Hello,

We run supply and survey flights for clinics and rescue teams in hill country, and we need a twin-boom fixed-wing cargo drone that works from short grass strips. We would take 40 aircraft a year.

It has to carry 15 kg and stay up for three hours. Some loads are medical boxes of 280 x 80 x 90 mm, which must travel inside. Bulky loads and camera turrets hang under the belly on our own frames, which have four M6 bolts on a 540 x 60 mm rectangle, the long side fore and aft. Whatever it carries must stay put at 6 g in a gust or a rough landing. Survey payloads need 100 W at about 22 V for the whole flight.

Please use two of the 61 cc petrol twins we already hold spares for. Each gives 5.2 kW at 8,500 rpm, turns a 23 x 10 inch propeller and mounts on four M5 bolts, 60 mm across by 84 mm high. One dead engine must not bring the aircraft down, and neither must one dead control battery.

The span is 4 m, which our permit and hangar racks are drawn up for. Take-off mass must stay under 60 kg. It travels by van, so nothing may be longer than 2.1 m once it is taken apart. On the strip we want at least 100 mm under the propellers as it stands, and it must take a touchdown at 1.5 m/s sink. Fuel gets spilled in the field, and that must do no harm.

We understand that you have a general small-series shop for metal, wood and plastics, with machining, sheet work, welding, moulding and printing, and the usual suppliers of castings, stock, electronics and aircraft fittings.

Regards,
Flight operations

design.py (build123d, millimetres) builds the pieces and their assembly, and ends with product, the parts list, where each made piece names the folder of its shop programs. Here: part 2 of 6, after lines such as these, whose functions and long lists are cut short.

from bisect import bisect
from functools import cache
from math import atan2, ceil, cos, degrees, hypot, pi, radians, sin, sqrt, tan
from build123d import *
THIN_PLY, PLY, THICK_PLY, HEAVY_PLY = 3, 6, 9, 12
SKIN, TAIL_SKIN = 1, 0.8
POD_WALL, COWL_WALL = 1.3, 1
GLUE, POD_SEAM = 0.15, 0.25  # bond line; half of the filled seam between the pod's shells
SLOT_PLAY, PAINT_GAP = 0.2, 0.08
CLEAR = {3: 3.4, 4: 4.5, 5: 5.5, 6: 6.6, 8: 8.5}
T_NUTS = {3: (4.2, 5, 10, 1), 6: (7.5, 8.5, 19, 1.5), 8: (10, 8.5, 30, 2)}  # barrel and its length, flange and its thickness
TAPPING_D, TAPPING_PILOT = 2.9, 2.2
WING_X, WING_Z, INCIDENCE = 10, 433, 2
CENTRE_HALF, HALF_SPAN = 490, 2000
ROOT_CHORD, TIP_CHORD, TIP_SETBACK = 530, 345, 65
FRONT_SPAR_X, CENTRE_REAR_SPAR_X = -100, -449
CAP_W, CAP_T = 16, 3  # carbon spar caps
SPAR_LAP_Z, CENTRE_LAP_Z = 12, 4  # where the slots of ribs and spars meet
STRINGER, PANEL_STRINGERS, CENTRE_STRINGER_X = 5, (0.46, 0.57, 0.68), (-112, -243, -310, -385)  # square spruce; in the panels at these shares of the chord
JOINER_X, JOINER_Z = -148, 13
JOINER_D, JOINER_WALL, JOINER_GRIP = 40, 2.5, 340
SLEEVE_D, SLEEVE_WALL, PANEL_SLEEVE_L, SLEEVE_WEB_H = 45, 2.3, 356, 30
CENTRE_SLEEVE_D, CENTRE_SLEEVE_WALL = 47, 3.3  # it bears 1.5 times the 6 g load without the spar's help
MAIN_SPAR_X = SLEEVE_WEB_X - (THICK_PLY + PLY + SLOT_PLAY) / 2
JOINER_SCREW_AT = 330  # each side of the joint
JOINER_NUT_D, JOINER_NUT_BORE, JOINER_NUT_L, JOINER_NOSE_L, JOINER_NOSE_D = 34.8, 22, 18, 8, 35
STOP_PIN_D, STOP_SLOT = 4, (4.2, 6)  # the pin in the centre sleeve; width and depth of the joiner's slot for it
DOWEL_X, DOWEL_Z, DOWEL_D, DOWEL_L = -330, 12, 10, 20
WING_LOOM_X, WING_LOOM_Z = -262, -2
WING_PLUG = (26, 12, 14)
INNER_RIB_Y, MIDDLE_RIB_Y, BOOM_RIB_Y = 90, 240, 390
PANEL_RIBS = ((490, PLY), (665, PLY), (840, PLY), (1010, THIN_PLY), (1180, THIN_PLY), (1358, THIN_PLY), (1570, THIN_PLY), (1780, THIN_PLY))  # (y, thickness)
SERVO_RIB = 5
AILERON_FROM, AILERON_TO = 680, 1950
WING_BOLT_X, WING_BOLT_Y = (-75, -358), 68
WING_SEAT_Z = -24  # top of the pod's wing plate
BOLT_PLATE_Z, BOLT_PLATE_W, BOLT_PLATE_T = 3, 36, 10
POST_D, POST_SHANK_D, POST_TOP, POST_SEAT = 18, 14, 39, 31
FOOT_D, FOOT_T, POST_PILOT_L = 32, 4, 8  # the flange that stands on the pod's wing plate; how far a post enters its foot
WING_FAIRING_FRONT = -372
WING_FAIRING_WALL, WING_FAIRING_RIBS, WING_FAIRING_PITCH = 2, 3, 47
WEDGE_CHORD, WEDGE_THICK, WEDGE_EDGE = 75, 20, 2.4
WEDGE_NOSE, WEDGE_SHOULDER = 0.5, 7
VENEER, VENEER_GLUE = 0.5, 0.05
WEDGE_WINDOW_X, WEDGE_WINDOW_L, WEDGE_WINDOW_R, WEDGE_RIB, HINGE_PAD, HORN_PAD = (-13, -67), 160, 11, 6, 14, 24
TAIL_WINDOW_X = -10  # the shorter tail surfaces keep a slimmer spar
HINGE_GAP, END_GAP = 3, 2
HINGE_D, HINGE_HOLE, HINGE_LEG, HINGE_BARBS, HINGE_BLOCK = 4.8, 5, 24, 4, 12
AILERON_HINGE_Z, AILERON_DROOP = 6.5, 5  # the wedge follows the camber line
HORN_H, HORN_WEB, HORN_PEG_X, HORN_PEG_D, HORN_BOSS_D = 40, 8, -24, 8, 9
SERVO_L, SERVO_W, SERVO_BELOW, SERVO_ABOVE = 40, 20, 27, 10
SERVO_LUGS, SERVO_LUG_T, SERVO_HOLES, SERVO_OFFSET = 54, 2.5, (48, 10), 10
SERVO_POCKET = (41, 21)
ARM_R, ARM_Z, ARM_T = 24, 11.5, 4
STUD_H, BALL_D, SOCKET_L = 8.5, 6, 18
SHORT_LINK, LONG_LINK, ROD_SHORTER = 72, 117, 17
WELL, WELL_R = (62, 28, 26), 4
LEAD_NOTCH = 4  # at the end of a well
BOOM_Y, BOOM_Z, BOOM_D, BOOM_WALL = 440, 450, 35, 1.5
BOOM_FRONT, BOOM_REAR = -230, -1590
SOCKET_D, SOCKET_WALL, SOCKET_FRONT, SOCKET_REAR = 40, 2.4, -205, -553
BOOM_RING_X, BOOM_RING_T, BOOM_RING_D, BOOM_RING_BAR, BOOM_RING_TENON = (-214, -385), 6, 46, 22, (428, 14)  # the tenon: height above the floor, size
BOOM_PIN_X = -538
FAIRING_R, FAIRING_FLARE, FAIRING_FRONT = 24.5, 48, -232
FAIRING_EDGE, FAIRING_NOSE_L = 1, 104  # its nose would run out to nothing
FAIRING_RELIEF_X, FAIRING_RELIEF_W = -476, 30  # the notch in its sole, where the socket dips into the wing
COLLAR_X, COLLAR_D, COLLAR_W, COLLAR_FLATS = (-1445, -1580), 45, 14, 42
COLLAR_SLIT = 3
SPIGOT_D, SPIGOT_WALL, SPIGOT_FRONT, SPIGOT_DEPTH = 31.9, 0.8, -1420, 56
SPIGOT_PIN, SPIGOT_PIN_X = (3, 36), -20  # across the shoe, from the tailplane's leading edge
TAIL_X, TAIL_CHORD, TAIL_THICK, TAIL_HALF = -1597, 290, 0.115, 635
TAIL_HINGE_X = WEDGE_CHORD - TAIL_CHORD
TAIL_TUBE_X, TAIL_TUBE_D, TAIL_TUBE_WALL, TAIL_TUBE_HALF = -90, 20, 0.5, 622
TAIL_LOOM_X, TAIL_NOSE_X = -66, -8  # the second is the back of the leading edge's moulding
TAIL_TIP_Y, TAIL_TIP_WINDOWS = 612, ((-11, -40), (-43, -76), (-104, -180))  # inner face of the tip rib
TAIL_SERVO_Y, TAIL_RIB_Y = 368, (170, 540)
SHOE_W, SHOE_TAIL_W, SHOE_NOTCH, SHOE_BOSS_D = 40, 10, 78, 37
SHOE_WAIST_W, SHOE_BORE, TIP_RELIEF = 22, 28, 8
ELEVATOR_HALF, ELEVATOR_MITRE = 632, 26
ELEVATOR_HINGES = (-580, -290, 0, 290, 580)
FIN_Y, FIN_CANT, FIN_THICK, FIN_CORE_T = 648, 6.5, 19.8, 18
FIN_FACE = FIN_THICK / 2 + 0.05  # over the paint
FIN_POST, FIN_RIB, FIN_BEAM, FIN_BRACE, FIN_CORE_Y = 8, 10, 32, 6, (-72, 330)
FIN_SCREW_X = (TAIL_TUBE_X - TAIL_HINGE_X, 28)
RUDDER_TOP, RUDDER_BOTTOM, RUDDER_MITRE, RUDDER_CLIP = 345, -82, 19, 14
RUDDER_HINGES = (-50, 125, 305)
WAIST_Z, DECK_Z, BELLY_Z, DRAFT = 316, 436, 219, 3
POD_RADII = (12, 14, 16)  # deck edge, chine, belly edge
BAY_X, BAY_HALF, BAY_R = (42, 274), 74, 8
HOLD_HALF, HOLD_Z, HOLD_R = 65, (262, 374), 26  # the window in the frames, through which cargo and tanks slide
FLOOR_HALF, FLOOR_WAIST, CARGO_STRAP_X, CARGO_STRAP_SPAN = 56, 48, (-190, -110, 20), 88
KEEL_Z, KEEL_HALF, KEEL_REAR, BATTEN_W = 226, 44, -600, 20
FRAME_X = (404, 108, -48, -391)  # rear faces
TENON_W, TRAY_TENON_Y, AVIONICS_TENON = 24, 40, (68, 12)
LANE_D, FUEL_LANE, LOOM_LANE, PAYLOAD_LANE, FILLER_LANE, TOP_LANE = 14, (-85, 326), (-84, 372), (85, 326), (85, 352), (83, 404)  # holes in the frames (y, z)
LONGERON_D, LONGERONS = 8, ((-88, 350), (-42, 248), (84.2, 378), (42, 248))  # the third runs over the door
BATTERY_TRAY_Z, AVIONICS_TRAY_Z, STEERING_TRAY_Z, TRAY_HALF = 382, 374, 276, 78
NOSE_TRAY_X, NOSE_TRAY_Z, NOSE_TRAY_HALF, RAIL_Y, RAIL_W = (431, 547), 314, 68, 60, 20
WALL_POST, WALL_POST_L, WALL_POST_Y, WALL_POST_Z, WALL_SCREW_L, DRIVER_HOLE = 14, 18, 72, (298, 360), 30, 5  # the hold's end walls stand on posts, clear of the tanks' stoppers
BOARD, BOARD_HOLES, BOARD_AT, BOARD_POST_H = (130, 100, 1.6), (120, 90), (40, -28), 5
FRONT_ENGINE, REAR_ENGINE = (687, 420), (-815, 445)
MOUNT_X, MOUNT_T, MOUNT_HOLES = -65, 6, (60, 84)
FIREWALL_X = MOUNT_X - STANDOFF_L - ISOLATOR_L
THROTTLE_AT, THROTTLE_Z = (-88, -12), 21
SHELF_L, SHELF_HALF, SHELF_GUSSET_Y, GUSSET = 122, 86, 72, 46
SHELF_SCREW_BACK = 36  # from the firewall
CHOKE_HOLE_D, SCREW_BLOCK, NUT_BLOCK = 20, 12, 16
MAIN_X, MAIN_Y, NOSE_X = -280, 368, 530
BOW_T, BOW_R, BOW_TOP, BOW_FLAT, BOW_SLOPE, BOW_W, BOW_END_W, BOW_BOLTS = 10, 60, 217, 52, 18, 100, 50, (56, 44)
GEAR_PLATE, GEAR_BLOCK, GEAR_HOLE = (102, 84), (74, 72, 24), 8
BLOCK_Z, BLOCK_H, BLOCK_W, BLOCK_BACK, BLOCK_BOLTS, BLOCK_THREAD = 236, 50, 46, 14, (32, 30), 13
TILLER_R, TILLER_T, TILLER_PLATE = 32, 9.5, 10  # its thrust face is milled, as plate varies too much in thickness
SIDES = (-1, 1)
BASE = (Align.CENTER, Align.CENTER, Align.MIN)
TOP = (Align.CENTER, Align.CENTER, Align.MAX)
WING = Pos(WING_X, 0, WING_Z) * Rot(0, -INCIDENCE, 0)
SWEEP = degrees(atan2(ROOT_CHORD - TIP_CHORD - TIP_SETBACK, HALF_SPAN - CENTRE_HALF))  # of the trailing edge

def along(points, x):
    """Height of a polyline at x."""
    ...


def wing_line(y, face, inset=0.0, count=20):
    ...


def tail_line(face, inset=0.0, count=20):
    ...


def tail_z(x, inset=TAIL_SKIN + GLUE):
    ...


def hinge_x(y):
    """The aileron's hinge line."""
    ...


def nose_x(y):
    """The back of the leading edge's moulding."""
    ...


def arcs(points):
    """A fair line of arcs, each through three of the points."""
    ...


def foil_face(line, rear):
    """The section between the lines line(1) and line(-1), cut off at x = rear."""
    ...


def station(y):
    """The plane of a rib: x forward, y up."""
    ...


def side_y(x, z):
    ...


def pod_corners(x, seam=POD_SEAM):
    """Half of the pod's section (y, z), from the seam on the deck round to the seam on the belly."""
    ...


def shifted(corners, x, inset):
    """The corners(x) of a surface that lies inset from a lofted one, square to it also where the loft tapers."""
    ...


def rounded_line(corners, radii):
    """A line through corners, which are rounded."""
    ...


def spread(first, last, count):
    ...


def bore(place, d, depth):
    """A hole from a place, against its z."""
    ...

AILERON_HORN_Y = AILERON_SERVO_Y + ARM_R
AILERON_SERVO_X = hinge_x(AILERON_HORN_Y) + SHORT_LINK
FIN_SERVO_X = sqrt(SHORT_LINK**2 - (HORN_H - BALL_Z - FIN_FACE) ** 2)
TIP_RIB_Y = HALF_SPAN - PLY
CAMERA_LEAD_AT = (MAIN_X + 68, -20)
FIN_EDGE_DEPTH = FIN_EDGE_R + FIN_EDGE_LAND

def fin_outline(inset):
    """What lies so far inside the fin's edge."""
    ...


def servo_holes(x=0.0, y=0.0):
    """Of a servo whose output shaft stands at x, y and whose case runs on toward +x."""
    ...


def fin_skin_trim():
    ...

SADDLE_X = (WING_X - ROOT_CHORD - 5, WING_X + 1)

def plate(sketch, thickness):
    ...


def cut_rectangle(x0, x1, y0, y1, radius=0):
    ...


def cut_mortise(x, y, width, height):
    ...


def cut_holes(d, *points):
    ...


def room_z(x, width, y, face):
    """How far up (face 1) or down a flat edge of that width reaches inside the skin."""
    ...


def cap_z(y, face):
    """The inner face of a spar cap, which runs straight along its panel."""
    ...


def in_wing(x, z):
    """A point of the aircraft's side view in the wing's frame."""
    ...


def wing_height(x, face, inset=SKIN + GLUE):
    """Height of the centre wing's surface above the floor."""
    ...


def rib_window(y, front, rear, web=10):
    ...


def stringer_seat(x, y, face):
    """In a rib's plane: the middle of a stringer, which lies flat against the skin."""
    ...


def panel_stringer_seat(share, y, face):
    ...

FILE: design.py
def stringer_reach(share, face):
    """The lower rear ones end at the servo's well."""
    return sum(PANEL_RIBS[SERVO_RIB]) if face < 0 and share > PANEL_STRINGERS[0] else TIP_RIB_Y


def cut_stringer_notch(seat, face):
    with Locations(seat * Pos(0, face * (STRINGER - SLOT_PLAY) / 2)):
        Rectangle(STRINGER + 3 * SLOT_PLAY, 2 * STRINGER + SLOT_PLAY, mode=Mode.SUBTRACT)


def rib_outline(y, rear, lap):
    """It ends on the leading edge's moulding, and has the slot for the main spar's web and the notches for its caps."""
    with BuildSketch() as rib:
        add(foil_face(lambda face: wing_line(y, face, SKIN + GLUE), rear))
        split(bisect_by=Plane.YZ.offset(nose_x(y) - 0.05), keep=Keep.BOTTOM)
        cut_mortise(MAIN_SPAR_X, lap - 30, PLY, 60 - SLOT_PLAY)
        for face in SIDES:
            cut_mortise(MAIN_SPAR_X, cap_z(y, face) + face * 10, CAP_W, 20)
    return rib.sketch


REAR_LAP_Z = 6
STRINGER_RUNS = [(share, face) for face in SIDES for share in PANEL_STRINGERS]
BOOM_LEAD_AT = (-203, 22)
INNER_RIB_HOLE, BOOM_RIB_HOLE = (-259, 10, 34), (WING_LOOM_X, 1, 22)  # for the leads: x, z, diameter


def centre_rib(thickness, windows, mortises=(), holes=(), stringers=()):
    with BuildSketch() as rib:
        add(rib_outline(0, 26 - ROOT_CHORD, CENTRE_LAP_Z))
        for x in stringers:
            for face in SIDES:
                cut_stringer_notch(stringer_seat(x, 0, face), face)
        cut_mortise(CENTRE_REAR_SPAR_X, REAR_LAP_Z - 20, PLY, 40 - SLOT_PLAY)
        for x, z, d in ((JOINER_X, JOINER_Z, CENTRE_SLEEVE_D + SLOT_PLAY), *holes):
            cut_holes(d, (x, z))
        for front, rear in windows:
            add(rib_window(0, front, rear), mode=Mode.SUBTRACT)
        for place, width, height in mortises:
            with Locations(place):
                Rectangle(width + SLOT_PLAY, height + SLOT_PLAY, mode=Mode.SUBTRACT)
    return plate(rib.sketch, thickness)


def boom_ring_mortises():
    height, size = BOOM_RING_TENON
    return [(Pos(*in_wing(x + BOOM_RING_T / 2, height)) * Rot(0, 0, -INCIDENCE), BOOM_RING_T, size) for x in BOOM_RING_X]


def make_inner_rib():
    """It closes round the sleeve and sits on the main spar, and hands their load to the bolt plates."""
    return centre_rib(HEAVY_PLY, [], [(Pos(x, BOLT_PLATE_Z + BOLT_PLATE_T / 2), TENON_W, BOLT_PLATE_T) for x in WING_BOLT_X], [INNER_RIB_HOLE], CENTRE_STRINGER_X)


def make_middle_rib():
    return centre_rib(THIN_PLY, [(-30, -112), (-205, -304), (-316, -415)], stringers=CENTRE_STRINGER_X)


def make_boom_rib():
    return centre_rib(PLY, [(-30, -112)], boom_ring_mortises(), [(*BOOM_LEAD_AT, 12), BOOM_RIB_HOLE])


def make_end_rib():
    return centre_rib(PLY, [], [*boom_ring_mortises(), (Pos(WING_LOOM_X, WING_LOOM_Z), *WING_PLUG[:2])], [(DOWEL_X, DOWEL_Z, DOWEL_D + SLOT_PLAY)])


def panel_rib(number):
    y, thickness = PANEL_RIBS[number]
    outboard = y + thickness
    rear = hinge_x(outboard) + (HINGE_GAP + PLY) / cos(radians(SWEEP)) + 0.05 if number else wing_line(outboard, 1)[-1][0] + 26
    with BuildSketch() as rib:
        add(rib_outline(outboard, rear, SPAR_LAP_Z))
        cut_mortise(FRONT_SPAR_X, SPAR_LAP_Z - 30, THIN_PLY, 60 - SLOT_PLAY)
        if y < CENTRE_HALF + PANEL_SLEEVE_L:
            cut_holes(SLEEVE_D + SLOT_PLAY, (JOINER_X, JOINER_Z))
        else:
            add(rib_window(outboard, FRONT_SPAR_X - 14, MAIN_SPAR_X + 20), mode=Mode.SUBTRACT)
        if number == 0:
            cut_holes(DOWEL_D + SLOT_PLAY, (DOWEL_X, DOWEL_Z))
            cut_mortise(WING_LOOM_X, WING_LOOM_Z, *WING_PLUG[:2])
        else:
            for share, face in STRINGER_RUNS:
                if y < stringer_reach(share, face):
                    cut_stringer_notch(panel_stringer_seat(share, y + thickness / 2, face), face)
            add(rib_window(outboard, MAIN_SPAR_X - 22, AILERON_SERVO_X + WELL[0] - 16 if number == SERVO_RIB else rear + 50), mode=Mode.SUBTRACT)
    return plate(rib.sketch, thickness)


def make_root_rib():
    return panel_rib(0)


def make_rib_a():
    return panel_rib(1)


def make_rib_b():
    return panel_rib(2)


def make_rib_c():
    return panel_rib(3)


def make_rib_d():
    return panel_rib(4)


def make_rib_e():
    return panel_rib(5)


def make_rib_f():
    return panel_rib(6)


def make_rib_g():
    return panel_rib(7)


def make_tip_rib():
    """It caps the skins, so it has their outside."""
    return plate(foil_face(lambda face: wing_line(TIP_RIB_Y, face), wing_line(TIP_RIB_Y, 1)[-1][0] + 4), PLY)


def spar_outline(first, last, edge):
    """Seen from the front. edge(y, face) is the height of its upper and lower edge."""
    lines = []
    for face, stations in ((-1, (first, (first + last) / 2, last)), (1, (last, (first + last) / 2, first))):
        points = [Vector(y, edge(y, face)) for y in stations]
        lines.append(Edge.make_line(points[0], points[2]) if abs(points[0].Y + points[2].Y - 2 * points[1].Y) < 0.1 else Edge.make_three_point_arc(*points))
    return Face(Wire([lines[0], Edge.make_line(lines[0] @ 1, lines[1] @ 0), lines[1], Edge.make_line(lines[1] @ 1, lines[0] @ 0)]))


CENTRE_RIBS = ((INNER_RIB_Y, HEAVY_PLY), (MIDDLE_RIB_Y, THIN_PLY), (BOOM_RIB_Y, PLY), (CENTRE_HALF - PLY, PLY))
SPAR_HOLE_Y = [(a[0] + b[0]) / 2 for a, b in zip(PANEL_RIBS[3:], PANEL_RIBS[4:])]


def cut_rib_slots(ribs, lap, sides=(1,)):
    for y, thickness in ribs:
        for side in sides:
            cut_mortise(side * (y + thickness / 2), lap + 30, thickness, 60 - SLOT_PLAY)


def make_centre_spar():
    with BuildSketch() as spar:
        add(spar_outline(-CENTRE_HALF, CENTRE_HALF, lambda y, face: cap_z(0, face) - face * 0.05))
        cut_rib_slots(CENTRE_RIBS, CENTRE_LAP_Z, SIDES)
    return plate(spar.sketch, PLY)


def make_centre_rear_spar():
    with BuildSketch() as spar:
        add(spar_outline(-CENTRE_HALF, CENTRE_HALF, lambda y, face: room_z(CENTRE_REAR_SPAR_X, PLY, 0, face)))
        cut_rib_slots(CENTRE_RIBS, REAR_LAP_Z, SIDES)
        cut_holes(SOCKET_D + 0.6, *((side * BOOM_Y, in_wing(WING_X + CENTRE_REAR_SPAR_X, BOOM_Z)[1]) for side in SIDES))
    return plate(spar.sketch, PLY)


def panel_spar(thickness, edge, hole_d):
    with BuildSketch() as spar:
        add(spar_outline(CENTRE_HALF, TIP_RIB_Y, edge))
        cut_rib_slots(PANEL_RIBS, SPAR_LAP_Z)
        cut_holes(hole_d, *((y, (edge(y, 1) + edge(y, -1)) / 2) for y in SPAR_HOLE_Y))
    return plate(spar.sketch, thickness)


def make_main_spar():
    return panel_spar(PLY, lambda y, face: cap_z(y, face) - face * 0.05, 16)


def make_front_spar():
    return panel_spar(THIN_PLY, lambda y, face: room_z(FRONT_SPAR_X, THIN_PLY, y, face), 16)


AILERON_L = AILERON_TO - AILERON_FROM
AILERON_HINGES = [k * (AILERON_L / 2 - 70) / 3 for k in (-3, -1, 1, 3)]  # from its middle
AILERON_MIDDLE = (AILERON_FROM - CENTRE_HALF) / cos(radians(SWEEP)) + AILERON_L / 2  # along the hinge line from the wing joint
AILERON_HORN_AT = (AILERON_HORN_Y - CENTRE_HALF) / cos(radians(SWEEP)) - AILERON_MIDDLE


def hinge_line(side):
    """On the aileron's hinge line at the wing joint, in the chord plane, y along the line."""
    return Pos(hinge_x(CENTRE_HALF), side * CENTRE_HALF, 0) * Rot(0, 0, -side * SWEEP)


def make_aileron_spar():
    def edge(s, face):
        middle = (hinge_line(1) * Pos(HINGE_GAP + PLY / 2, s, 0)).position
        return room_z(middle.X, PLY, middle.Y, face)

    skew = tan(radians(SWEEP))
    with BuildSketch() as spar:
        add(spar_outline(PLY / cos(radians(SWEEP)) + (HINGE_GAP + PLY) * skew, (TIP_RIB_Y - CENTRE_HALF) / cos(radians(SWEEP)) + HINGE_GAP * skew, edge))
        cut_holes(HINGE_HOLE, *((AILERON_MIDDLE + s, AILERON_HINGE_Z) for s in AILERON_HINGES))
    return plate(spar.sketch, PLY)


SLEEVE_BAYS = [(sum(inner), outer[0]) for inner, outer in zip(PANEL_RIBS, PANEL_RIBS[1:3])]


def make_sleeve_web():
    """It fills the room between main spar and sleeve, and hands the panel's shear from one to the other."""
    with BuildSketch() as web:
        Rectangle(SLEEVE_BAYS[0][1] - SLEEVE_BAYS[0][0] - 2 * GLUE, SLEEVE_WEB_H)
    return plate(web.sketch, THICK_PLY)


def make_bolt_plate():
    """An aluminium beam, let through both inner ribs. The loaded pod hangs on it, with 1160 N on each front post at 6 g."""
    with BuildSketch() as shape:
        RectangleRounded(TENON_W, 2 * (INNER_RIB_Y + HEAVY_PLY), 2)
        with Locations([(0, side * WING_BOLT_Y) for side in SIDES]):
            Rectangle(BOLT_PLATE_W, 2 * (INNER_RIB_Y - WING_BOLT_Y))
        fillet([v for v in shape.vertices() if abs(v.Y) < WING_BOLT_Y], 2.5)
        cut_holes(POST_SHANK_D + SLOT_PLAY, *((0, side * WING_BOLT_Y) for side in SIDES))
    return plate(shape.sketch, BOLT_PLATE_T)


BOOM_BAY = (BOOM_RIB_Y + PLY, CENTRE_HALF - PLY)


def make_boom_ring():
    """Seen from the front, about the boom's axis. It closes round the socket, and its tenons lie in two ribs."""
    width, bar_z = BOOM_BAY[1] - BOOM_BAY[0] - SLOT_PLAY, BOOM_RING_TENON[0] - BOOM_Z
    with BuildSketch() as shape:
        Circle(BOOM_RING_D / 2)
        Rectangle(BOOM_RING_D, -bar_z, align=(Align.CENTER, Align.MAX))
        with Locations((0, bar_z)):
            Rectangle(width, BOOM_RING_BAR)
            Rectangle(width + 2 * PLY, BOOM_RING_TENON[1])
        fillet([v for v in shape.vertices() if abs(abs(v.X) - BOOM_RING_D / 2) < 0.01 and v.Y < -1], 6)
        cut_holes(SOCKET_D + SLOT_PLAY, (0, 0))
    return plate(shape.sketch, BOOM_RING_T)


def carbon_strip(length):
    with BuildPart() as strip:
        Box(CAP_W, length, CAP_T)
    return strip.part


def make_centre_cap():
    return carbon_strip(2 * CENTRE_HALF - 1)


def make_panel_cap():
    return carbon_strip(TIP_RIB_Y - CENTRE_HALF - 1)


def cap_place(side, face):
    rise = cap_z(TIP_RIB_Y, face) - cap_z(CENTRE_HALF, face)
    middle = (CENTRE_HALF + TIP_RIB_Y) / 2
    return Pos(MAIN_SPAR_X, side * middle, cap_z(middle, face) + face * CAP_T / 2) * Rot(side * degrees(atan2(rise, TIP_RIB_Y - CENTRE_HALF)), 0, 0)


STRINGER_FROM = sum(PANEL_RIBS[0])
CENTRE_STRINGER_L, LONG_STRINGER_L, SHORT_STRINGER_L = 2 * (BOOM_RIB_Y - GLUE), TIP_RIB_Y - STRINGER_FROM - 1, sum(PANEL_RIBS[SERVO_RIB]) - STRINGER_FROM - 1


def stringer(length):
    with BuildPart() as stick:
        Box(STRINGER, STRINGER, length)
    return stick.part


def make_centre_stringer():
    return stringer(CENTRE_STRINGER_L)


def make_long_stringer():
    return stringer(LONG_STRINGER_L)


def make_short_stringer():
    return stringer(SHORT_STRINGER_L)


def stringer_place(share, face, side):
    first, last = (station(side * y).location * panel_stringer_seat(share, y, face) for y in (STRINGER_FROM, stringer_reach(share, face)))
    way, across = (last.position - first.position).normalized(), first.x_axis.direction + last.x_axis.direction
    return Plane((first.position + last.position) / 2, x_dir=across - way * across.dot(way), z_dir=way).location


HINGE_BLOCK_L = HINGE_LEG - HINGE_GAP - PLY


def make_hinge_block():
    """Behind a thin spar, it holds the rest of a hinge's leg."""
    with BuildPart() as block:
        Box(HINGE_BLOCK, HINGE_BLOCK, HINGE_BLOCK_L, align=BASE)
        bore(Pos(0, 0, HINGE_BLOCK_L), HINGE_HOLE, HINGE_BLOCK_L)
    return block.part


def tube(d, wall, first, last, holes=()):
    """Along x. holes: (place on the outside, diameter, depth)."""
    with BuildPart() as part:
        with BuildSketch(Plane.YZ.offset(first)):
            Circle(d / 2)
            Circle(d / 2 - wall, mode=Mode.SUBTRACT)
        extrude(amount=last - first)
        for hole in holes:
            bore(*hole)
    return part.part


def from_below(x, d):
    return Pos(x, 0, -d / 2) * Rot(180, 0, 0)


STOP_PIN_Y = CENTRE_HALF - JOINER_GRIP - JOINER_NOSE_L + STOP_SLOT[1] - STOP_PIN_D / 2
CENTRE_SLEEVE_HOLES = [(from_below(side * y, CENTRE_SLEEVE_D), *size) for side in SIDES for y, size in ((CENTRE_HALF - JOINER_SCREW_AT, (CLEAR[5], 6)), (STOP_PIN_Y, (STOP_PIN_D + 0.1, CENTRE_SLEEVE_D + 2)))]
PANEL_SLEEVE_HOLES = [(from_below(JOINER_SCREW_AT, SLEEVE_D), CLEAR[5], 6)]
JOINER_HOLES = [(from_below(side * JOINER_SCREW_AT, JOINER_D), CLEAR[5], 6) for side in SIDES]


def make_centre_sleeve():
    return tube(CENTRE_SLEEVE_D, CENTRE_SLEEVE_WALL, -CENTRE_HALF, CENTRE_HALF, CENTRE_SLEEVE_HOLES)


def make_panel_sleeve():
    return tube(SLEEVE_D, SLEEVE_WALL, 0, PANEL_SLEEVE_L, PANEL_SLEEVE_HOLES)


def make_joiner():
    return tube(JOINER_D, JOINER_WALL, -JOINER_GRIP, JOINER_GRIP, JOINER_HOLES)


def turned(*profile):
    """A round piece from its half section (radius, z)."""
    with BuildPart() as part:
        with BuildSketch(Plane.XZ):
            with BuildLine():
                Polyline(*profile, close=True)
            make_face()
        revolve(axis=Axis.Z)
    return part.part


POST_END, FOOT_L = BOLT_PLATE_Z - POST_PILOT_L, BOLT_PLATE_Z - WING_SEAT_Z
POST_L, POST_SHANK_L, POST_HOLE_D, POST_BORE_D = POST_TOP - POST_END, BOLT_PLATE_T + POST_PILOT_L, 9, 14
FOOT_BORE_D, FOOT_BORE_L = POST_SHANK_D + SLOT_PLAY, POST_PILOT_L + 1
EASE = 0.5  # lead-in chamfers
JOINER_NUT_HOLE = Pos(JOINER_NUT_D / 2, 0, JOINER_SCREW_AT - JOINER_GRIP) * Rot(0, 90, 0)


def make_joiner_nut():
    """Bonded into each end of the joiner, up to its shoulder at z = 0. The nose leads into the sleeve, and its slot
    stops on the centre sleeve's pin with the thread, which lies along x, under the screw's hole."""
    r, inner, outer = JOINER_NUT_D / 2, JOINER_NUT_BORE / 2, JOINER_D / 2
    with BuildPart() as end:
        add(turned((inner, -JOINER_NUT_L), (r - EASE, -JOINER_NUT_L), (r, EASE - JOINER_NUT_L), (r, 0), (outer, 0), (outer, 1), (JOINER_NOSE_D / 2, JOINER_NOSE_L), (inner, JOINER_NOSE_L)))
        with Locations((0, 0, JOINER_NOSE_L)):
            Box(JOINER_D, *STOP_SLOT, align=TOP, mode=Mode.SUBTRACT)
        bore(JOINER_NUT_HOLE, 5, r)
    return end.part


def make_wing_post():
    """Its shoulder clamps the bolt plate onto the foot, in which its shank is a pilot."""
    r, shank, seat = POST_D / 2, POST_SHANK_D / 2, POST_SEAT - POST_END
    return turned((POST_HOLE_D / 2, 0), (shank - EASE, 0), (shank, EASE), (shank, POST_SHANK_L), (r, POST_SHANK_L), (r, POST_L - EASE), (r - EASE, POST_L), (POST_BORE_D / 2, POST_L), (POST_BORE_D / 2, seat), (POST_HOLE_D / 2, seat))


def make_post_foot():
    """Its flange, and the tee nut's under it, spread the wing bolt's 3 kN (5 N m) over the pod's plywood at 5 MPa."""
    r, flange, inner, floor = POST_D / 2, FOOT_D / 2, FOOT_BORE_D / 2, FOOT_L - FOOT_BORE_L
    return turned((POST_HOLE_D / 2, 0), (flange - EASE, 0), (flange, EASE), (flange, FOOT_T), (r, FOOT_T), (r, FOOT_L), (inner, FOOT_L), (inner, floor), (POST_HOLE_D / 2, floor))


def under_wing(half):
    """All that lies under the centre wing's upper surface, in the aircraft's frame."""
    top = wing_line(0, 1, -GLUE)
    rear = top[-1][0] - 10
    outline = Wire([*arcs(top), *Wire.make_polygon([top[-1], (rear, top[-1][1]), (rear, -40), (top[0][0], -40), top[0]], close=False).edges()])
    return WING * Solid.extrude(Face(station(-half) * outline), (0, 2 * half, 0))


def make_wing_fairing():
    """It carries the deck forward over the trailing edge, into the rear cowl's scoop."""
    wall, half, rear = WING_FAIRING_WALL, side_y(0, DECK_Z) - 1, SADDLE_X[0] + 1.2
    nose = wing_height(WING_FAIRING_FRONT, 1, 0) + 1.6
    with BuildPart() as fairing:
        for inset, mode in ((0, Mode.ADD), (wall, Mode.SUBTRACT)):
            with BuildPart(mode=mode) as wedge:
                with BuildSketch(Plane.XZ):
                    front = WING_FAIRING_FRONT - 12 * inset
                    Polygon((rear + inset, 395), (front, 395), (front, along([(rear, DECK_Z), (WING_FAIRING_FRONT, nose)], front) - inset), (rear + inset, DECK_Z - inset), align=None)
                extrude(amount=half - inset, both=True)
                fillet(wedge.faces().sort_by(Axis.Z)[-1].edges().sort_by(Axis.Y)[::3], 8 - inset)
                if inset:  # ribs stand on the skin, for a hand that leans here
                    with GridLocations(0, WING_FAIRING_PITCH, 1, WING_FAIRING_RIBS):
                        Box(-2 * rear, wall, 2 * WING_Z + 100, mode=Mode.SUBTRACT)
        add(under_wing(half + 5), mode=Mode.SUBTRACT)
    return fairing.part


def make_boom_fairing():
    """Bonded over the socket and onto the skin; y = 0 on the boom's axis."""
    foot = wing_height(WING_X - ROOT_CHORD + 1, 1, 0) - 2
    shoulder = Vector(FAIRING_R, 0).rotate(Axis.Z, 15) + Vector(0, BOOM_Z)
    with BuildPart() as fairing:
        with BuildSketch(Plane.YZ.offset(SOCKET_REAR)):
            with BuildLine():
                flank = TangentArc(shoulder, (FAIRING_FLARE, foot), tangent=Vector(0, -1).rotate(Axis.Z, 15))
                mirror(flank, about=Plane.YZ)
                ThreePointArc(shoulder, (0, BOOM_Z + FAIRING_R), (-shoulder.X, shoulder.Y))
                Line((-FAIRING_FLARE, foot), (FAIRING_FLARE, foot))
            make_face()
        extrude(amount=FAIRING_FRONT - SOCKET_REAR, dir=(1, 0, 0))
        with BuildSketch(Plane.XZ):
            Polygon((SOCKET_REAR - 1, foot - 5), (WING_X - ROOT_CHORD + 4, foot - 5), (WING_X - ROOT_CHORD + 4, foot + 3), (SOCKET_REAR + 22, BOOM_Z - FAIRING_R), (SOCKET_REAR - 1, BOOM_Z - FAIRING_R), align=None)
        extrude(amount=FAIRING_FLARE + 1, both=True, mode=Mode.SUBTRACT)
        with BuildSketch(Plane.YZ.offset(SOCKET_REAR)):  # the free end is round
            with Locations((0, BOOM_Z - 12)):
                Rectangle(2 * FAIRING_FLARE, 44)
            cut_holes(2 * FAIRING_R + 0.6, (0, BOOM_Z))
        extrude(amount=22, mode=Mode.SUBTRACT)
        nose = [(x, sqrt(FAIRING_R**2 - (wing_height(x, 1, -GLUE - FAIRING_EDGE) - BOOM_Z) ** 2)) for x in (FAIRING_FRONT - FAIRING_NOSE_L * t * t for t in spread(0, 1, 5))]
        with BuildSketch(Plane.XY.offset(BOOM_Z)):
            with BuildLine():
                add(arcs(nose))
                Polyline(nose[-1], (nose[-1][0], FAIRING_FLARE), (FAIRING_FRONT, FAIRING_FLARE), nose[0])
            make_face()
            mirror(about=Plane.XZ)
        extrude(amount=FAIRING_FLARE, both=True, mode=Mode.SUBTRACT)
        with Locations(Pos(BOOM_PIN_X, 0, BOOM_Z) * Rot(90, 0, 0)):
            Cylinder(6, 2 * PIN_SEAT)
            Cylinder(CLEAR[5] / 2, 2 * PIN_SEAT, mode=Mode.SUBTRACT)
        with BuildSketch(Plane.XY.offset(BOOM_Z)):  # the floor under the socket ends in a land
            with Locations(((FAIRING_RELIEF_X + BOOM_RING_X[1]) / 2, 0)):
                SlotOverall(BOOM_RING_X[1] - FAIRING_RELIEF_X, FAIRING_RELIEF_W)
        extrude(amount=-FAIRING_FLARE, mode=Mode.SUBTRACT)
        add(under_wing(FAIRING_FLARE + 5), mode=Mode.SUBTRACT)
        bore(Pos(SOCKET_REAR, 0, BOOM_Z) * Rot(0, -90, 0), SOCKET_D + 2 * GLUE, SOCKET_FRONT - SOCKET_REAR)
        bore(Pos(BOOM_RING_X[1] - 2, 0, BOOM_Z) * Rot(0, -90, 0), BOOM_RING_D + 2 * GLUE, SOCKET_FRONT - BOOM_RING_X[1])  # over the rear ring
    return fairing.part


PIN_SEAT, PIN_HOLE, COLLAR_HOLE = FAIRING_R + 1, 5.2, 4.2


def across(x, d):
    return Pos(x, -d / 2, 0) * Rot(90, 0, 0), PIN_HOLE, d + 2


def upright(d):
    return [(Pos(x, 0, d / 2), COLLAR_HOLE, d + 2) for x in COLLAR_X]


SOCKET_HOLES, BOOM_HOLES = [across(BOOM_PIN_X, SOCKET_D)], [across(BOOM_PIN_X, BOOM_D), *upright(BOOM_D)]
SPIGOT_HOLES = [*upright(SPIGOT_D), (Pos(TAIL_X + SPIGOT_PIN_X, -SPIGOT_D / 2, 0) * Rot(90, 0, 0), SPIGOT_PIN[0] + 0.1, SPIGOT_D + 2)]


def make_boom_socket():
    return tube(SOCKET_D, SOCKET_WALL, SOCKET_REAR, SOCKET_FRONT, SOCKET_HOLES)


def make_boom():
    with BuildPart() as boom:
        add(tube(BOOM_D, BOOM_WALL, BOOM_REAR, BOOM_FRONT, BOOM_HOLES))
        chamfer(boom.faces().sort_by(Axis.X)[-1].outer_wire().edges(), 2 * EASE)
    return boom.part


def make_tail_spigot():
    with BuildPart() as spigot:
        add(tube(SPIGOT_D, SPIGOT_WALL, TAIL_X - SPIGOT_DEPTH, SPIGOT_FRONT, SPIGOT_HOLES))
        chamfer(spigot.faces().sort_by(Axis.X)[-1].outer_wire().edges(), EASE)
    return spigot.part


COLLAR_BORE = BOOM_D + 0.1


def make_boom_collar():
    """It is slit, so the cross bolt, which lies along x, draws the boom shut on the spigot without crushing it."""
    r, inner, half = COLLAR_D / 2, COLLAR_BORE / 2, COLLAR_W / 2
    with BuildPart() as collar:
        add(turned((inner, -half), (r - EASE, -half), (r, EASE - half), (r, half - EASE), (r - EASE, half), (inner + EASE, half), (inner, half - EASE)))
        Box(COLLAR_FLATS, COLLAR_D + 2, COLLAR_W + 2, mode=Mode.INTERSECT)
        bore(Pos(r, 0, 0) * Rot(0, 90, 0), COLLAR_HOLE, COLLAR_D)
        Box(COLLAR_SLIT, COLLAR_D, COLLAR_W, align=(Align.CENTER, Align.MIN, Align.CENTER), mode=Mode.SUBTRACT)
    return collar.part


# ---------------------------------------------------------------- Tail and control surfaces

TAIL_SPAR_X = TAIL_HINGE_X + HINGE_GAP  # its rear face


def tail_rib_outline(rear):
    with BuildSketch() as rib:
        add(foil_face(lambda face: tail_line(face, TAIL_SKIN + GLUE), rear))
        split(bisect_by=Plane.YZ.offset(TAIL_NOSE_X), keep=Keep.BOTTOM)
    return rib.sketch


def tail_nose_outline():
    """The leading edge, with a step for each skin."""
    with BuildSketch() as nose:
        add(foil_face(lambda face: tail_line(face, TAIL_SKIN + GLUE), TAIL_NOSE_X))
        upper, lower, step = tail_line(1)[:3], tail_line(-1)[:3], tail_line(1, 2 * TAIL_SKIN)[2]
        add(Face(Wire([*arcs(lower), *Wire.make_polygon([lower[-1], (step[0], -step[1]), step, upper[-1]], close=False).edges(), *arcs(upper), Edge.make_line(upper[0], lower[0])])))
    return nose.sketch


CENTRE_NOSE_L, OUTER_NOSE_L = 2 * (BOOM_Y - GLUE) - SHOE_W, TAIL_HALF - BOOM_Y - SHOE_W / 2 - GLUE


def tail_nose(length):
    with BuildPart() as nose:
        extrude(station(0) * tail_nose_outline(), amount=length / 2, both=True)
    return nose.part


def make_centre_tail_nose():
    return tail_nose(CENTRE_NOSE_L)


def make_outer_tail_nose():
    return tail_nose(OUTER_NOSE_L)


def make_tail_rib():
    with BuildSketch() as rib:
        add(tail_rib_outline(TAIL_SPAR_X + PLY))
        cut_holes(TAIL_TUBE_D + SLOT_PLAY, (TAIL_TUBE_X, 0))
        cut_holes(14, (TAIL_LOOM_X + 4, 0), (TAIL_LOOM_X / 2, 0))
    return plate(rib.sketch, THIN_PLY)


def make_tail_spar():
    with BuildSketch() as spar:
        Rectangle(2 * TAIL_TIP_Y, 2 * tail_z(TAIL_SPAR_X))
        cut_holes(HINGE_HOLE, *((y, 0) for y in ELEVATOR_HINGES))
    return plate(spar.sketch, PLY)


def make_tail_tube():
    return tube(TAIL_TUBE_D, TAIL_TUBE_WALL, -TAIL_TUBE_HALF, TAIL_TUBE_HALF)


def make_boom_shoe():
    """The rib that takes a boom's spigot. Its nose fills the notch in the skins."""
    nose = BOOM_REAR - TAIL_X
    with BuildPart() as shoe:
        extrude(station(0) * foil_face(tail_line, -SHOE_NOTCH - 5), amount=SHOE_W, both=True)
        with BuildSketch():
            RectangleRounded(2 * SHOE_NOTCH, SHOE_W, WELL_R)
        extrude(amount=30, both=True, mode=Mode.INTERSECT)
        extrude(station(0) * tail_rib_outline(TAIL_SPAR_X + PLY), amount=SHOE_W / 2, both=True)
        with Locations(Rot(0, 90, 0)):
            add(turned((0, nose), (SHOE_BOSS_D / 2, nose), (SHOE_BOSS_D / 2, -SPIGOT_DEPTH), (SHOE_BOSS_D / 2 - 3, 4 - SHOE_NOTCH), (0, 4 - SHOE_NOTCH)))
        bore(Pos(nose, 0, 0) * Rot(0, 90, 0), SPIGOT_D + 2 * GLUE, nose + SPIGOT_DEPTH)
        bore(Pos(nose, 0, 0) * Rot(0, 90, 0), SHOE_BORE, nose - TAIL_LOOM_X + 3)
        bore(Pos(SPIGOT_PIN_X, -SHOE_W / 2, 0) * Rot(90, 0, 0), SPIGOT_PIN[0] + SLOT_PLAY, SHOE_W)
        with BuildSketch(Plane.XZ):
            with Locations((TAIL_TUBE_X, 0)):
                Circle(TAIL_TUBE_D / 2 + GLUE)
            with Locations((TAIL_LOOM_X, 0)):
                Circle(7)
            Polygon((-196, -7), (-108, -13), (-108, 13), (-196, 7), align=None)
        extrude(amount=SHOE_W, both=True, mode=Mode.SUBTRACT)
        for x, width in ((-SHOE_NOTCH - 2, SHOE_WAIST_W), (TAIL_TUBE_X - TAIL_TUBE_D / 2 - 4, SHOE_TAIL_W)):
            with Locations([(x, side * (width + SHOE_W) / 2, 0) for side in SIDES]):
                Box(TAIL_CHORD, SHOE_W, SHOE_W, align=(Align.MAX, Align.CENTER, Align.CENTER), mode=Mode.SUBTRACT)
    return shoe.part


def fin_place(side):
    """In the tailplane's frame."""
    return Pos(TAIL_HINGE_X, side * FIN_Y, 0) * Rot(90 + side * FIN_CANT, 0, 0)


def fin_outward(side):
    """The same with z pointing away from the tailplane."""
    return fin_place(side) * Rot(90 + 90 * side, 0, 0)

def tail_tip(side):
    """It carries the fin on its leaning face."""
    inward = fin_outward(side) * Pos(0, 0, -FIN_FACE)
    with BuildPart() as tip:
        with BuildSketch(station(side * TAIL_TIP_Y)):
            add(tail_rib_outline(TAIL_SPAR_X))
            for front, rear in TAIL_TIP_WINDOWS:
                top = [(x, tail_z(x) - 2.5) for x in (front, (front + rear) / 2, rear)]
                Polygon(*top, *((x, -z) for x, z in reversed(top)), align=None, mode=Mode.SUBTRACT)
        extrude(amount=40, dir=(0, side, 0))
        split(bisect_by=Plane(inward), keep=Keep.BOTTOM)
        for front, rear in ((0, TAIL_TIP_WINDOWS[1][1]), (TAIL_TIP_WINDOWS[2][0], TAIL_SPAR_X + PLY + 2)):
            with Locations(((front + rear) / 2, side * TAIL_TIP_Y, 0)):
                Box(front - rear, 2 * TIP_RELIEF, 40, mode=Mode.SUBTRACT)
        bore(Pos(TAIL_TUBE_X, side * TAIL_TIP_Y, 0) * Rot(side * 90, 0, 0), TAIL_TUBE_D + 2 * GLUE, TAIL_TUBE_HALF - TAIL_TIP_Y)
        for x in FIN_SCREW_X:
            bore(inward * Pos(x, 0, 0), 5, 12)
        with Locations(inward * Pos(FIN_SERVO_X + SERVO_OFFSET, 0, 0)):
            Box(SERVO_POCKET[0], SERVO_POCKET[1], SERVO_BELOW - FIN_THICK + 2, align=TOP, mode=Mode.SUBTRACT)
    return tip.part


def make_left_tail_tip():
    return tail_tip(1)


def make_right_tail_tip():
    return tail_tip(-1)


def fin_core_outline():
    """A post for the hinges, a beam for the servo and the screws, and a brace with a rib between them."""
    post, front, top = HINGE_GAP + FIN_POST, FIN_SCREW_X[0] + FIN_BEAM / 2, RUDDER_HINGES[-1]
    pad, rib = HINGE_GAP + HINGE_LEG + 4, RUDDER_HINGES[1]
    brace = [(front - FIN_BRACE, FIN_BEAM / 2), (front, FIN_BEAM / 2), (pad, top), (pad - FIN_BRACE, top)]
    with BuildSketch() as core:
        for reach, low, high in ((post, *FIN_CORE_Y), (front, -FIN_BEAM / 2, FIN_BEAM / 2), *((pad, y - HINGE_PAD / 2, y + HINGE_PAD / 2) for y in RUDDER_HINGES[::2])):
            Polygon((HINGE_GAP, low), (reach, low), (reach, high), (HINGE_GAP, high), align=None)
        Polygon(*brace, align=None)
        rib_y = rib - FIN_RIB / 2, rib + FIN_RIB / 2
        Polygon((HINGE_GAP, rib_y[0]), *((along([point[::-1] for point in brace[1:3]], y) - 1, y) for y in rib_y), (HINGE_GAP, rib_y[1]), align=None)
        fillet([corner for window in core.face().inner_wires() for corner in window.vertices()], 3.2)
        fillet([corner for corner in core.face().outer_wire().vertices() if abs(corner.X - post) < 0.01 and FIN_CORE_Y[0] < corner.Y < FIN_CORE_Y[1]], 3.2)
        add(fin_skin_trim(), mode=Mode.SUBTRACT)
        add(fin_outline(FIN_EDGE_DEPTH + GLUE), mode=Mode.INTERSECT)
    return core.sketch


def hinge_hole(x, y, way):
    return Pos(x, y, 0) * Rot(0, -90 * way, 0), HINGE_HOLE, HINGE_LEG + 2


FIN_CORE_HOLES = [*((x, y, TAPPING_PILOT) for x, y in servo_holes(FIN_SERVO_X)), *((x, 0, CLEAR[4]) for x in FIN_SCREW_X)]


def make_fin_core():
    with BuildPart() as core:
        extrude(fin_core_outline(), amount=FIN_CORE_T / 2, both=True)
        for x, y, d in FIN_CORE_HOLES:
            bore(Pos(x, y, FIN_CORE_T / 2), d, FIN_CORE_T)
        for y in RUDDER_HINGES:
            bore(*hinge_hole(HINGE_GAP, y, 1))
    return core.part


WEDGE_FACE = [(-WEDGE_SHOULDER, WEDGE_THICK / 2), (-WEDGE_CHORD, WEDGE_EDGE / 2)]
WEDGE_SLOPE = degrees(atan2(WEDGE_THICK - WEDGE_EDGE, 2 * (WEDGE_CHORD - WEDGE_SHOULDER)))
WEDGE = [(-WEDGE_NOSE, 1), *((x, z - VENEER - VENEER_GLUE) for x, z in WEDGE_FACE)]  # the moulding under the skins
WEDGE += [(x, -z) for x, z in reversed(WEDGE)]


def wedge_z(x):
    return along(WEDGE_FACE, x)


def surface_holes(hinges, horns):
    return [*(hinge_hole(-WEDGE_NOSE, y, -1) for y in hinges), *((Pos(HORN_PEG_X, y, wedge_z(HORN_PEG_X) + 1), HORN_PEG_D + SLOT_PLAY, WEDGE_THICK) for y in horns)]


def surface_windows(surface):
    """They leave a rib at each hinge and horn, and more between."""
    first, last = surface["windows"]
    pads = sorted([*((y - HINGE_PAD / 2, y + HINGE_PAD / 2) for y in surface["hinges"]), *((y - HORN_PAD / 2, y + HORN_PAD / 2) for y in surface["horns"])])
    edges = [first, *(y for pad in pads for y in pad), last]
    with BuildSketch() as windows:
        for low, high in zip(edges[::2], edges[1::2]):
            count = ceil((high - low) / WEDGE_WINDOW_L)
            if high - low > HORN_PAD:
                pitch = (high - low + WEDGE_RIB) / count
                front, rear = surface["spar"], WEDGE_WINDOW_X[1] + (RUDDER_CLIP if surface["heel"] and low < 0 else 0)
                with Locations(((front + rear) / 2, (low + high) / 2)), GridLocations(0, pitch, 1, count):
                    RectangleRounded(front - rear, pitch - WEDGE_RIB, WEDGE_WINDOW_R)
    return windows.sketch


def surface_plan(surface, front):
    """Corners seen from above; the ends draw in toward the trailing edge by the mitres."""
    (first, last), (low, high) = surface["ends"], (tan(radians(mitre)) for mitre in surface["mitres"])
    heel = surface["heel"] or [(-WEDGE_CHORD, first + WEDGE_CHORD * low)]
    return [(front, last + front * high), (-WEDGE_CHORD, last - WEDGE_CHORD * high), *heel, (front, first - front * low)]


def surface_frame(surface):
    first, last = surface["ends"]
    with BuildPart() as frame:
        with BuildSketch(station(first - 1)):
            Polygon(*WEDGE, align=None)
        extrude(amount=last - first + 2, dir=(0, 1, 0))
        with BuildSketch():
            Polygon(*surface_plan(surface, 0), align=None)
        extrude(amount=WEDGE_THICK, both=True, mode=Mode.INTERSECT)
        extrude(surface_windows(surface), amount=WEDGE_THICK, both=True, mode=Mode.SUBTRACT)
        for hole in surface_holes(surface["hinges"], surface["horns"]):
            bore(*hole)
    return frame.part


def surface_skin(surface):
    """Flat, with x = 0 on the wedge's shoulder."""
    down_slope = lambda x: (x + WEDGE_SHOULDER) / cos(radians(WEDGE_SLOPE))
    with BuildSketch() as skin:
        Polygon(*((down_slope(x), y) for x, y in surface_plan(surface, -WEDGE_SHOULDER - GLUE)), align=None)
        cut_holes(HORN_PEG_D + 0.6, *((down_slope(HORN_PEG_X), y) for y in surface["horns"]))
    return plate(skin.sketch, VENEER)


def skin_place(face):
    return Pos(-WEDGE_SHOULDER, 0, face * WEDGE_THICK / 2) * Rot(0, -face * WEDGE_SLOPE, 0) * Pos(0, 0, -VENEER * (face > 0))


RUDDER_HEEL = ((-WEDGE_CHORD, -10), (RUDDER_CLIP - WEDGE_CHORD, RUDDER_BOTTOM + (WEDGE_CHORD - RUDDER_CLIP) * tan(radians(RUDDER_MITRE))))
AILERON = dict(spar=WEDGE_WINDOW_X[0], ends=(-AILERON_L / 2, AILERON_L / 2), mitres=(0, 0), heel=(), hinges=AILERON_HINGES, horns=[AILERON_HORN_AT], windows=(WEDGE_RIB - AILERON_L / 2, AILERON_L / 2 - WEDGE_RIB))
ELEVATOR = dict(spar=TAIL_WINDOW_X, ends=(-ELEVATOR_HALF, ELEVATOR_HALF), mitres=(ELEVATOR_MITRE,) * 2, heel=(), hinges=ELEVATOR_HINGES, horns=[side * (TAIL_SERVO_Y - ARM_R) for side in SIDES], windows=ELEVATOR_HINGES[::4])
RUDDER = dict(spar=TAIL_WINDOW_X, ends=(RUDDER_BOTTOM, RUDDER_TOP), mitres=(RUDDER_MITRE, 0), heel=RUDDER_HEEL, hinges=RUDDER_HINGES, horns=[ARM_R], windows=(RUDDER_HINGES[0], RUDDER_TOP - WEDGE_RIB))


def make_aileron_frame():
    return surface_frame(AILERON)


def make_aileron_skin():
    return surface_skin(AILERON)


def make_elevator_frame():
    return surface_frame(ELEVATOR)


def make_elevator_skin():
    return surface_skin(ELEVATOR)


def make_rudder_frame():
    return surface_frame(RUDDER)


def make_rudder_skin():
    return surface_skin(RUDDER)


def horn_top(lean):
    """The seat of the ball stud, whose ball lies square above the hinge line."""
    return Rot(0, lean, 0) * Pos(0, 0, HORN_H - STUD_H)


def horn(lean):
    front, rear, foot = HORN_PEG_X + 14, HORN_PEG_X - 14, 2
    top = horn_top(lean).position
    with BuildPart() as part:
        with BuildSketch(Plane.XZ):
            Polygon((rear, wedge_z(rear) + 0.1), (front, wedge_z(front) + 0.1), (front, wedge_z(front) + foot), (rear, wedge_z(rear) + foot), align=None)
        extrude(amount=9, both=True)
        with BuildSketch(Plane.XZ):
            Polygon((rear + 2, wedge_z(rear) + 1), (front - 1, wedge_z(front) + 1), (top.X + 1, top.Z - 10), (top.X - 2, top.Z - 2), align=None)
        extrude(amount=HORN_WEB / 2, both=True)
        with Locations(horn_top(lean)):
            Cylinder(HORN_BOSS_D / 2, 11, align=TOP)
        with Locations((HORN_PEG_X, 0, wedge_z(HORN_PEG_X) + 1)):
            Cylinder(HORN_PEG_D / 2, 2 * wedge_z(HORN_PEG_X) + 0.4, align=TOP)
        bore(horn_top(lean), 4, 7)  # for an M3 insert
    return part.part


def make_tail_horn():
    return horn(0)


def make_aileron_horn():
    return horn(-AILERON_DROOP)


def make_servo_well():
    """In the servo's frame. It is bonded to a rib and stands in a window of the skin."""
    with BuildPart() as well:
        with BuildSketch():
            with Locations((SERVO_OFFSET, 0)):
                RectangleRounded(*WELL[:2], WELL_R)
                Rectangle(*SERVO_POCKET, mode=Mode.SUBTRACT)
        extrude(amount=-WELL[2])
        with Locations((SERVO_OFFSET, 0, -WELL[2])):
            Box(WELL[0], SERVO_POCKET[1], WELL[2] - 14, align=BASE, mode=Mode.SUBTRACT)
        with Locations((SERVO_OFFSET + SERVO_POCKET[0] / 2, 0, 0)):  # for the servo's lead
            Box(2 * LEAD_NOTCH, LEAD_NOTCH, WELL[2], align=TOP, mode=Mode.SUBTRACT)
        for x, y in servo_holes():
            bore(Pos(x, y, 0), TAPPING_PILOT + 0.1, 14)
    return well.part


# ---------------------------------------------------------------- Pod frame. Frames are seen from the front

KEEL_TOP = KEEL_Z + PLY
FIREWALL_AT = (FRONT_ENGINE[0] + FIREWALL_X - THICK_PLY, REAR_ENGINE[0] - FIREWALL_X)  # rear faces
WING_PLATE_X = (-44, -432)
TANK_BAYS = ((FRAME_X[1] + PLY, FRAME_X[0]), (FIREWALL_AT[1] + THICK_PLY, FRAME_X[3]))
BAY_L = TANK_BAYS[0][1] - TANK_BAYS[0][0]
MOUNT_POINTS = [(i * MOUNT_HOLES[0] / 2, j * MOUNT_HOLES[1] / 2) for i in SIDES for j in SIDES]
BLOCK_POINTS = [(i * BLOCK_BOLTS[0] / 2, BLOCK_Z + BLOCK_H / 2 + j * BLOCK_BOLTS[1] / 2) for i in SIDES for j in SIDES]
BOW_POINTS = [(i * BOW_BOLTS[0] / 2, j * BOW_BOLTS[1] / 2) for i in SIDES for j in SIDES]
BOARD_POINTS = [(i * BOARD_HOLES[0] / 2, j * BOARD_HOLES[1] / 2) for i in SIDES for j in SIDES]
STEERING_SERVO_AT = (NOSE_X - SHORT_LINK, TILLER_R - ARM_R)
THROTTLE_SERVO_AT = (THROTTLE_AT[0] - LONG_LINK, THROTTLE_AT[1])
SHELF_TENON_Y = 64
SHELF_SCREWS = [(FIREWALL_X - THICK_PLY - SHELF_SCREW_BACK, side * (SHELF_GUSSET_Y + (PLY + SCREW_BLOCK) / 2)) for side in SIDES]
GEAR_FRAME_X = (MAIN_X - GEAR_BLOCK[0] / 2 - HEAVY_PLY, MAIN_X + GEAR_BLOCK[0] / 2)  # rear faces
FLOOR_Z, FLOOR_X = HOLD_Z[0] - PLY, (FRAME_X[3] + PLY, FRAME_X[1])  # underside of the hold's floor and the tank trays
WALL_POINTS = [(side * WALL_POST_Y, z) for side in SIDES for z in WALL_POST_Z]
HOLD_ENDS = ((FLOOR_X[1], -1), (FLOOR_X[0], 1))  # front and rear: the frame's face, and the way into the hold
NOSE_TRAY_SCREWS = [(x, side * RAIL_Y) for x in (NOSE_TRAY_X[0] + 7, NOSE_TRAY_X[1] - 7) for side in SIDES]


def wing_plate_z(x):
    """Height of the wing plate's underside above the floor."""
    return along([(p.X, p.Z) for p in ((WING * Pos(u, 0, WING_SEAT_Z - THICK_PLY)).position for u in WING_PLATE_X)], x)


def frame_outline(x, lanes, top=None):
    """The room inside the shells at x; with top, the sides run straight on up to that height."""
    inset = POD_WALL + GLUE
    corners = shifted(lambda at: pod_corners(at, 0), x, inset)
    corners[0], corners[-1] = (0, corners[0][1]), (0, corners[-1][1])
    radii = [r - inset for r in POD_RADII]
    if top:
        corners, radii = [(along([p[::-1] for p in corners[1:3]], top), top), *corners[2:]], radii[1:]
    half = rounded_line(corners, radii)
    edges = [*half, *(edge.mirror(Plane.YZ) for edge in half)]
    with BuildSketch() as frame:
        add(Face(Wire(edges + [Edge.make_line(corners[0], (-corners[0][0], top))] if top else edges)))
        if x > KEEL_REAR:
            for side in SIDES:
                cut_rectangle(side * TENON_W / 2, side * 100, 200, KEEL_TOP)
            cut_rectangle(-TENON_W, TENON_W, 200, KEEL_Z)
        cut_holes(LONGERON_D + SLOT_PLAY, *LONGERONS)
        cut_holes(LANE_D, FUEL_LANE, *lanes)
    return frame.sketch


def cut_tray_mortises(z, y=TRAY_TENON_Y, width=TENON_W, thickness=PLY):
    for side in SIDES:
        cut_mortise(side * y, z + thickness / 2, width, thickness)


def cut_nose_mortises():
    cut_tray_mortises(STEERING_TRAY_Z - SLOT_PLAY / 2, thickness=PLY + SLOT_PLAY)
    cut_tray_mortises(NOSE_TRAY_Z - THICK_PLY, RAIL_Y, RAIL_W, THICK_PLY)


def cut_hold_window(seat, top=HOLD_Z[1]):
    """With a seat of that width for the floor."""
    cut_rectangle(-HOLD_HALF, HOLD_HALF, HOLD_Z[0], top, HOLD_R)
    cut_rectangle(-(seat + SLOT_PLAY) / 2, (seat + SLOT_PLAY) / 2, FLOOR_Z, HOLD_Z[0] + HOLD_R)


def make_front_frame():
    """A bulkhead between the front tank and the payload's pack."""
    with BuildSketch() as frame:
        add(frame_outline(FRAME_X[0], [PAYLOAD_LANE, *((side * TOP_LANE[0], TOP_LANE[1]) for side in SIDES)]))
        cut_mortise(0, FLOOR_Z + PLY / 2, TENON_W, PLY)
        cut_tray_mortises(BATTERY_TRAY_Z)
        cut_nose_mortises()
    return plate(frame.sketch, PLY)


def make_bay_frame():
    with BuildSketch() as frame:
        add(frame_outline(FRAME_X[1], [PAYLOAD_LANE, FILLER_LANE]))
        cut_hold_window(3 * TENON_W)
        cut_holes(T_NUTS[3][0] + SLOT_PLAY, *WALL_POINTS)
        cut_rectangle(-BAY_HALF, BAY_HALF, 396, 460, 8)
        cut_tray_mortises(BATTERY_TRAY_Z)
        cut_tray_mortises(AVIONICS_TRAY_Z, *AVIONICS_TENON)
    return plate(frame.sketch, PLY)


def make_wing_frame():
    """It is open toward the door."""
    top, end = wing_plate_z(FRAME_X[2]), LONGERONS[2][0] - LONGERON_D / 2 - GLUE
    with BuildSketch() as frame:
        add(frame_outline(FRAME_X[2], [], top))
        cut_hold_window(2 * FLOOR_HALF)
        cut_rectangle(0, 110, FLOOR_Z, HOLD_Z[1])
        cut_rectangle(end, 110, FLOOR_Z, top + 10)
        cut_rectangle(-64, 54, 384, top + 10, 5)  # for the leads
        cut_holes(8, (CAMERA_LEAD_AT[1], 241))
        cut_tray_mortises(AVIONICS_TRAY_Z, *AVIONICS_TENON)
    return plate(frame.sketch, PLY)


def make_rear_frame():
    """It locates the wing plate on two tenons."""
    top = wing_plate_z(FRAME_X[3])
    with BuildSketch() as frame:
        add(frame_outline(FRAME_X[3], [LOOM_LANE, FILLER_LANE], top))
        with Locations([(side * TRAY_TENON_Y, top) for side in SIDES]):
            Rectangle(TENON_W, 2 * THICK_PLY - 1)
        cut_hold_window(3 * TENON_W)
        cut_holes(T_NUTS[3][0] + SLOT_PLAY, *WALL_POINTS)
    return plate(frame.sketch, PLY)


def gear_frame(x, for_leads):
    """A ring that takes the landing load from the keel up to the shells and the wing plate."""
    top = wing_plate_z(x)
    with BuildSketch() as frame:
        add(frame_outline(x, [LOOM_LANE], top))
        cut_hold_window(FLOOR_WAIST, HOLD_Z[1] + 2)
        cut_holes(DRIVER_HOLE, *WALL_POINTS)  # a driver reaches the rear wall's screws through them
        if for_leads:
            cut_rectangle(-18, 18, 383.5, top + 10, 4)
    return plate(frame.sketch, HEAVY_PLY)
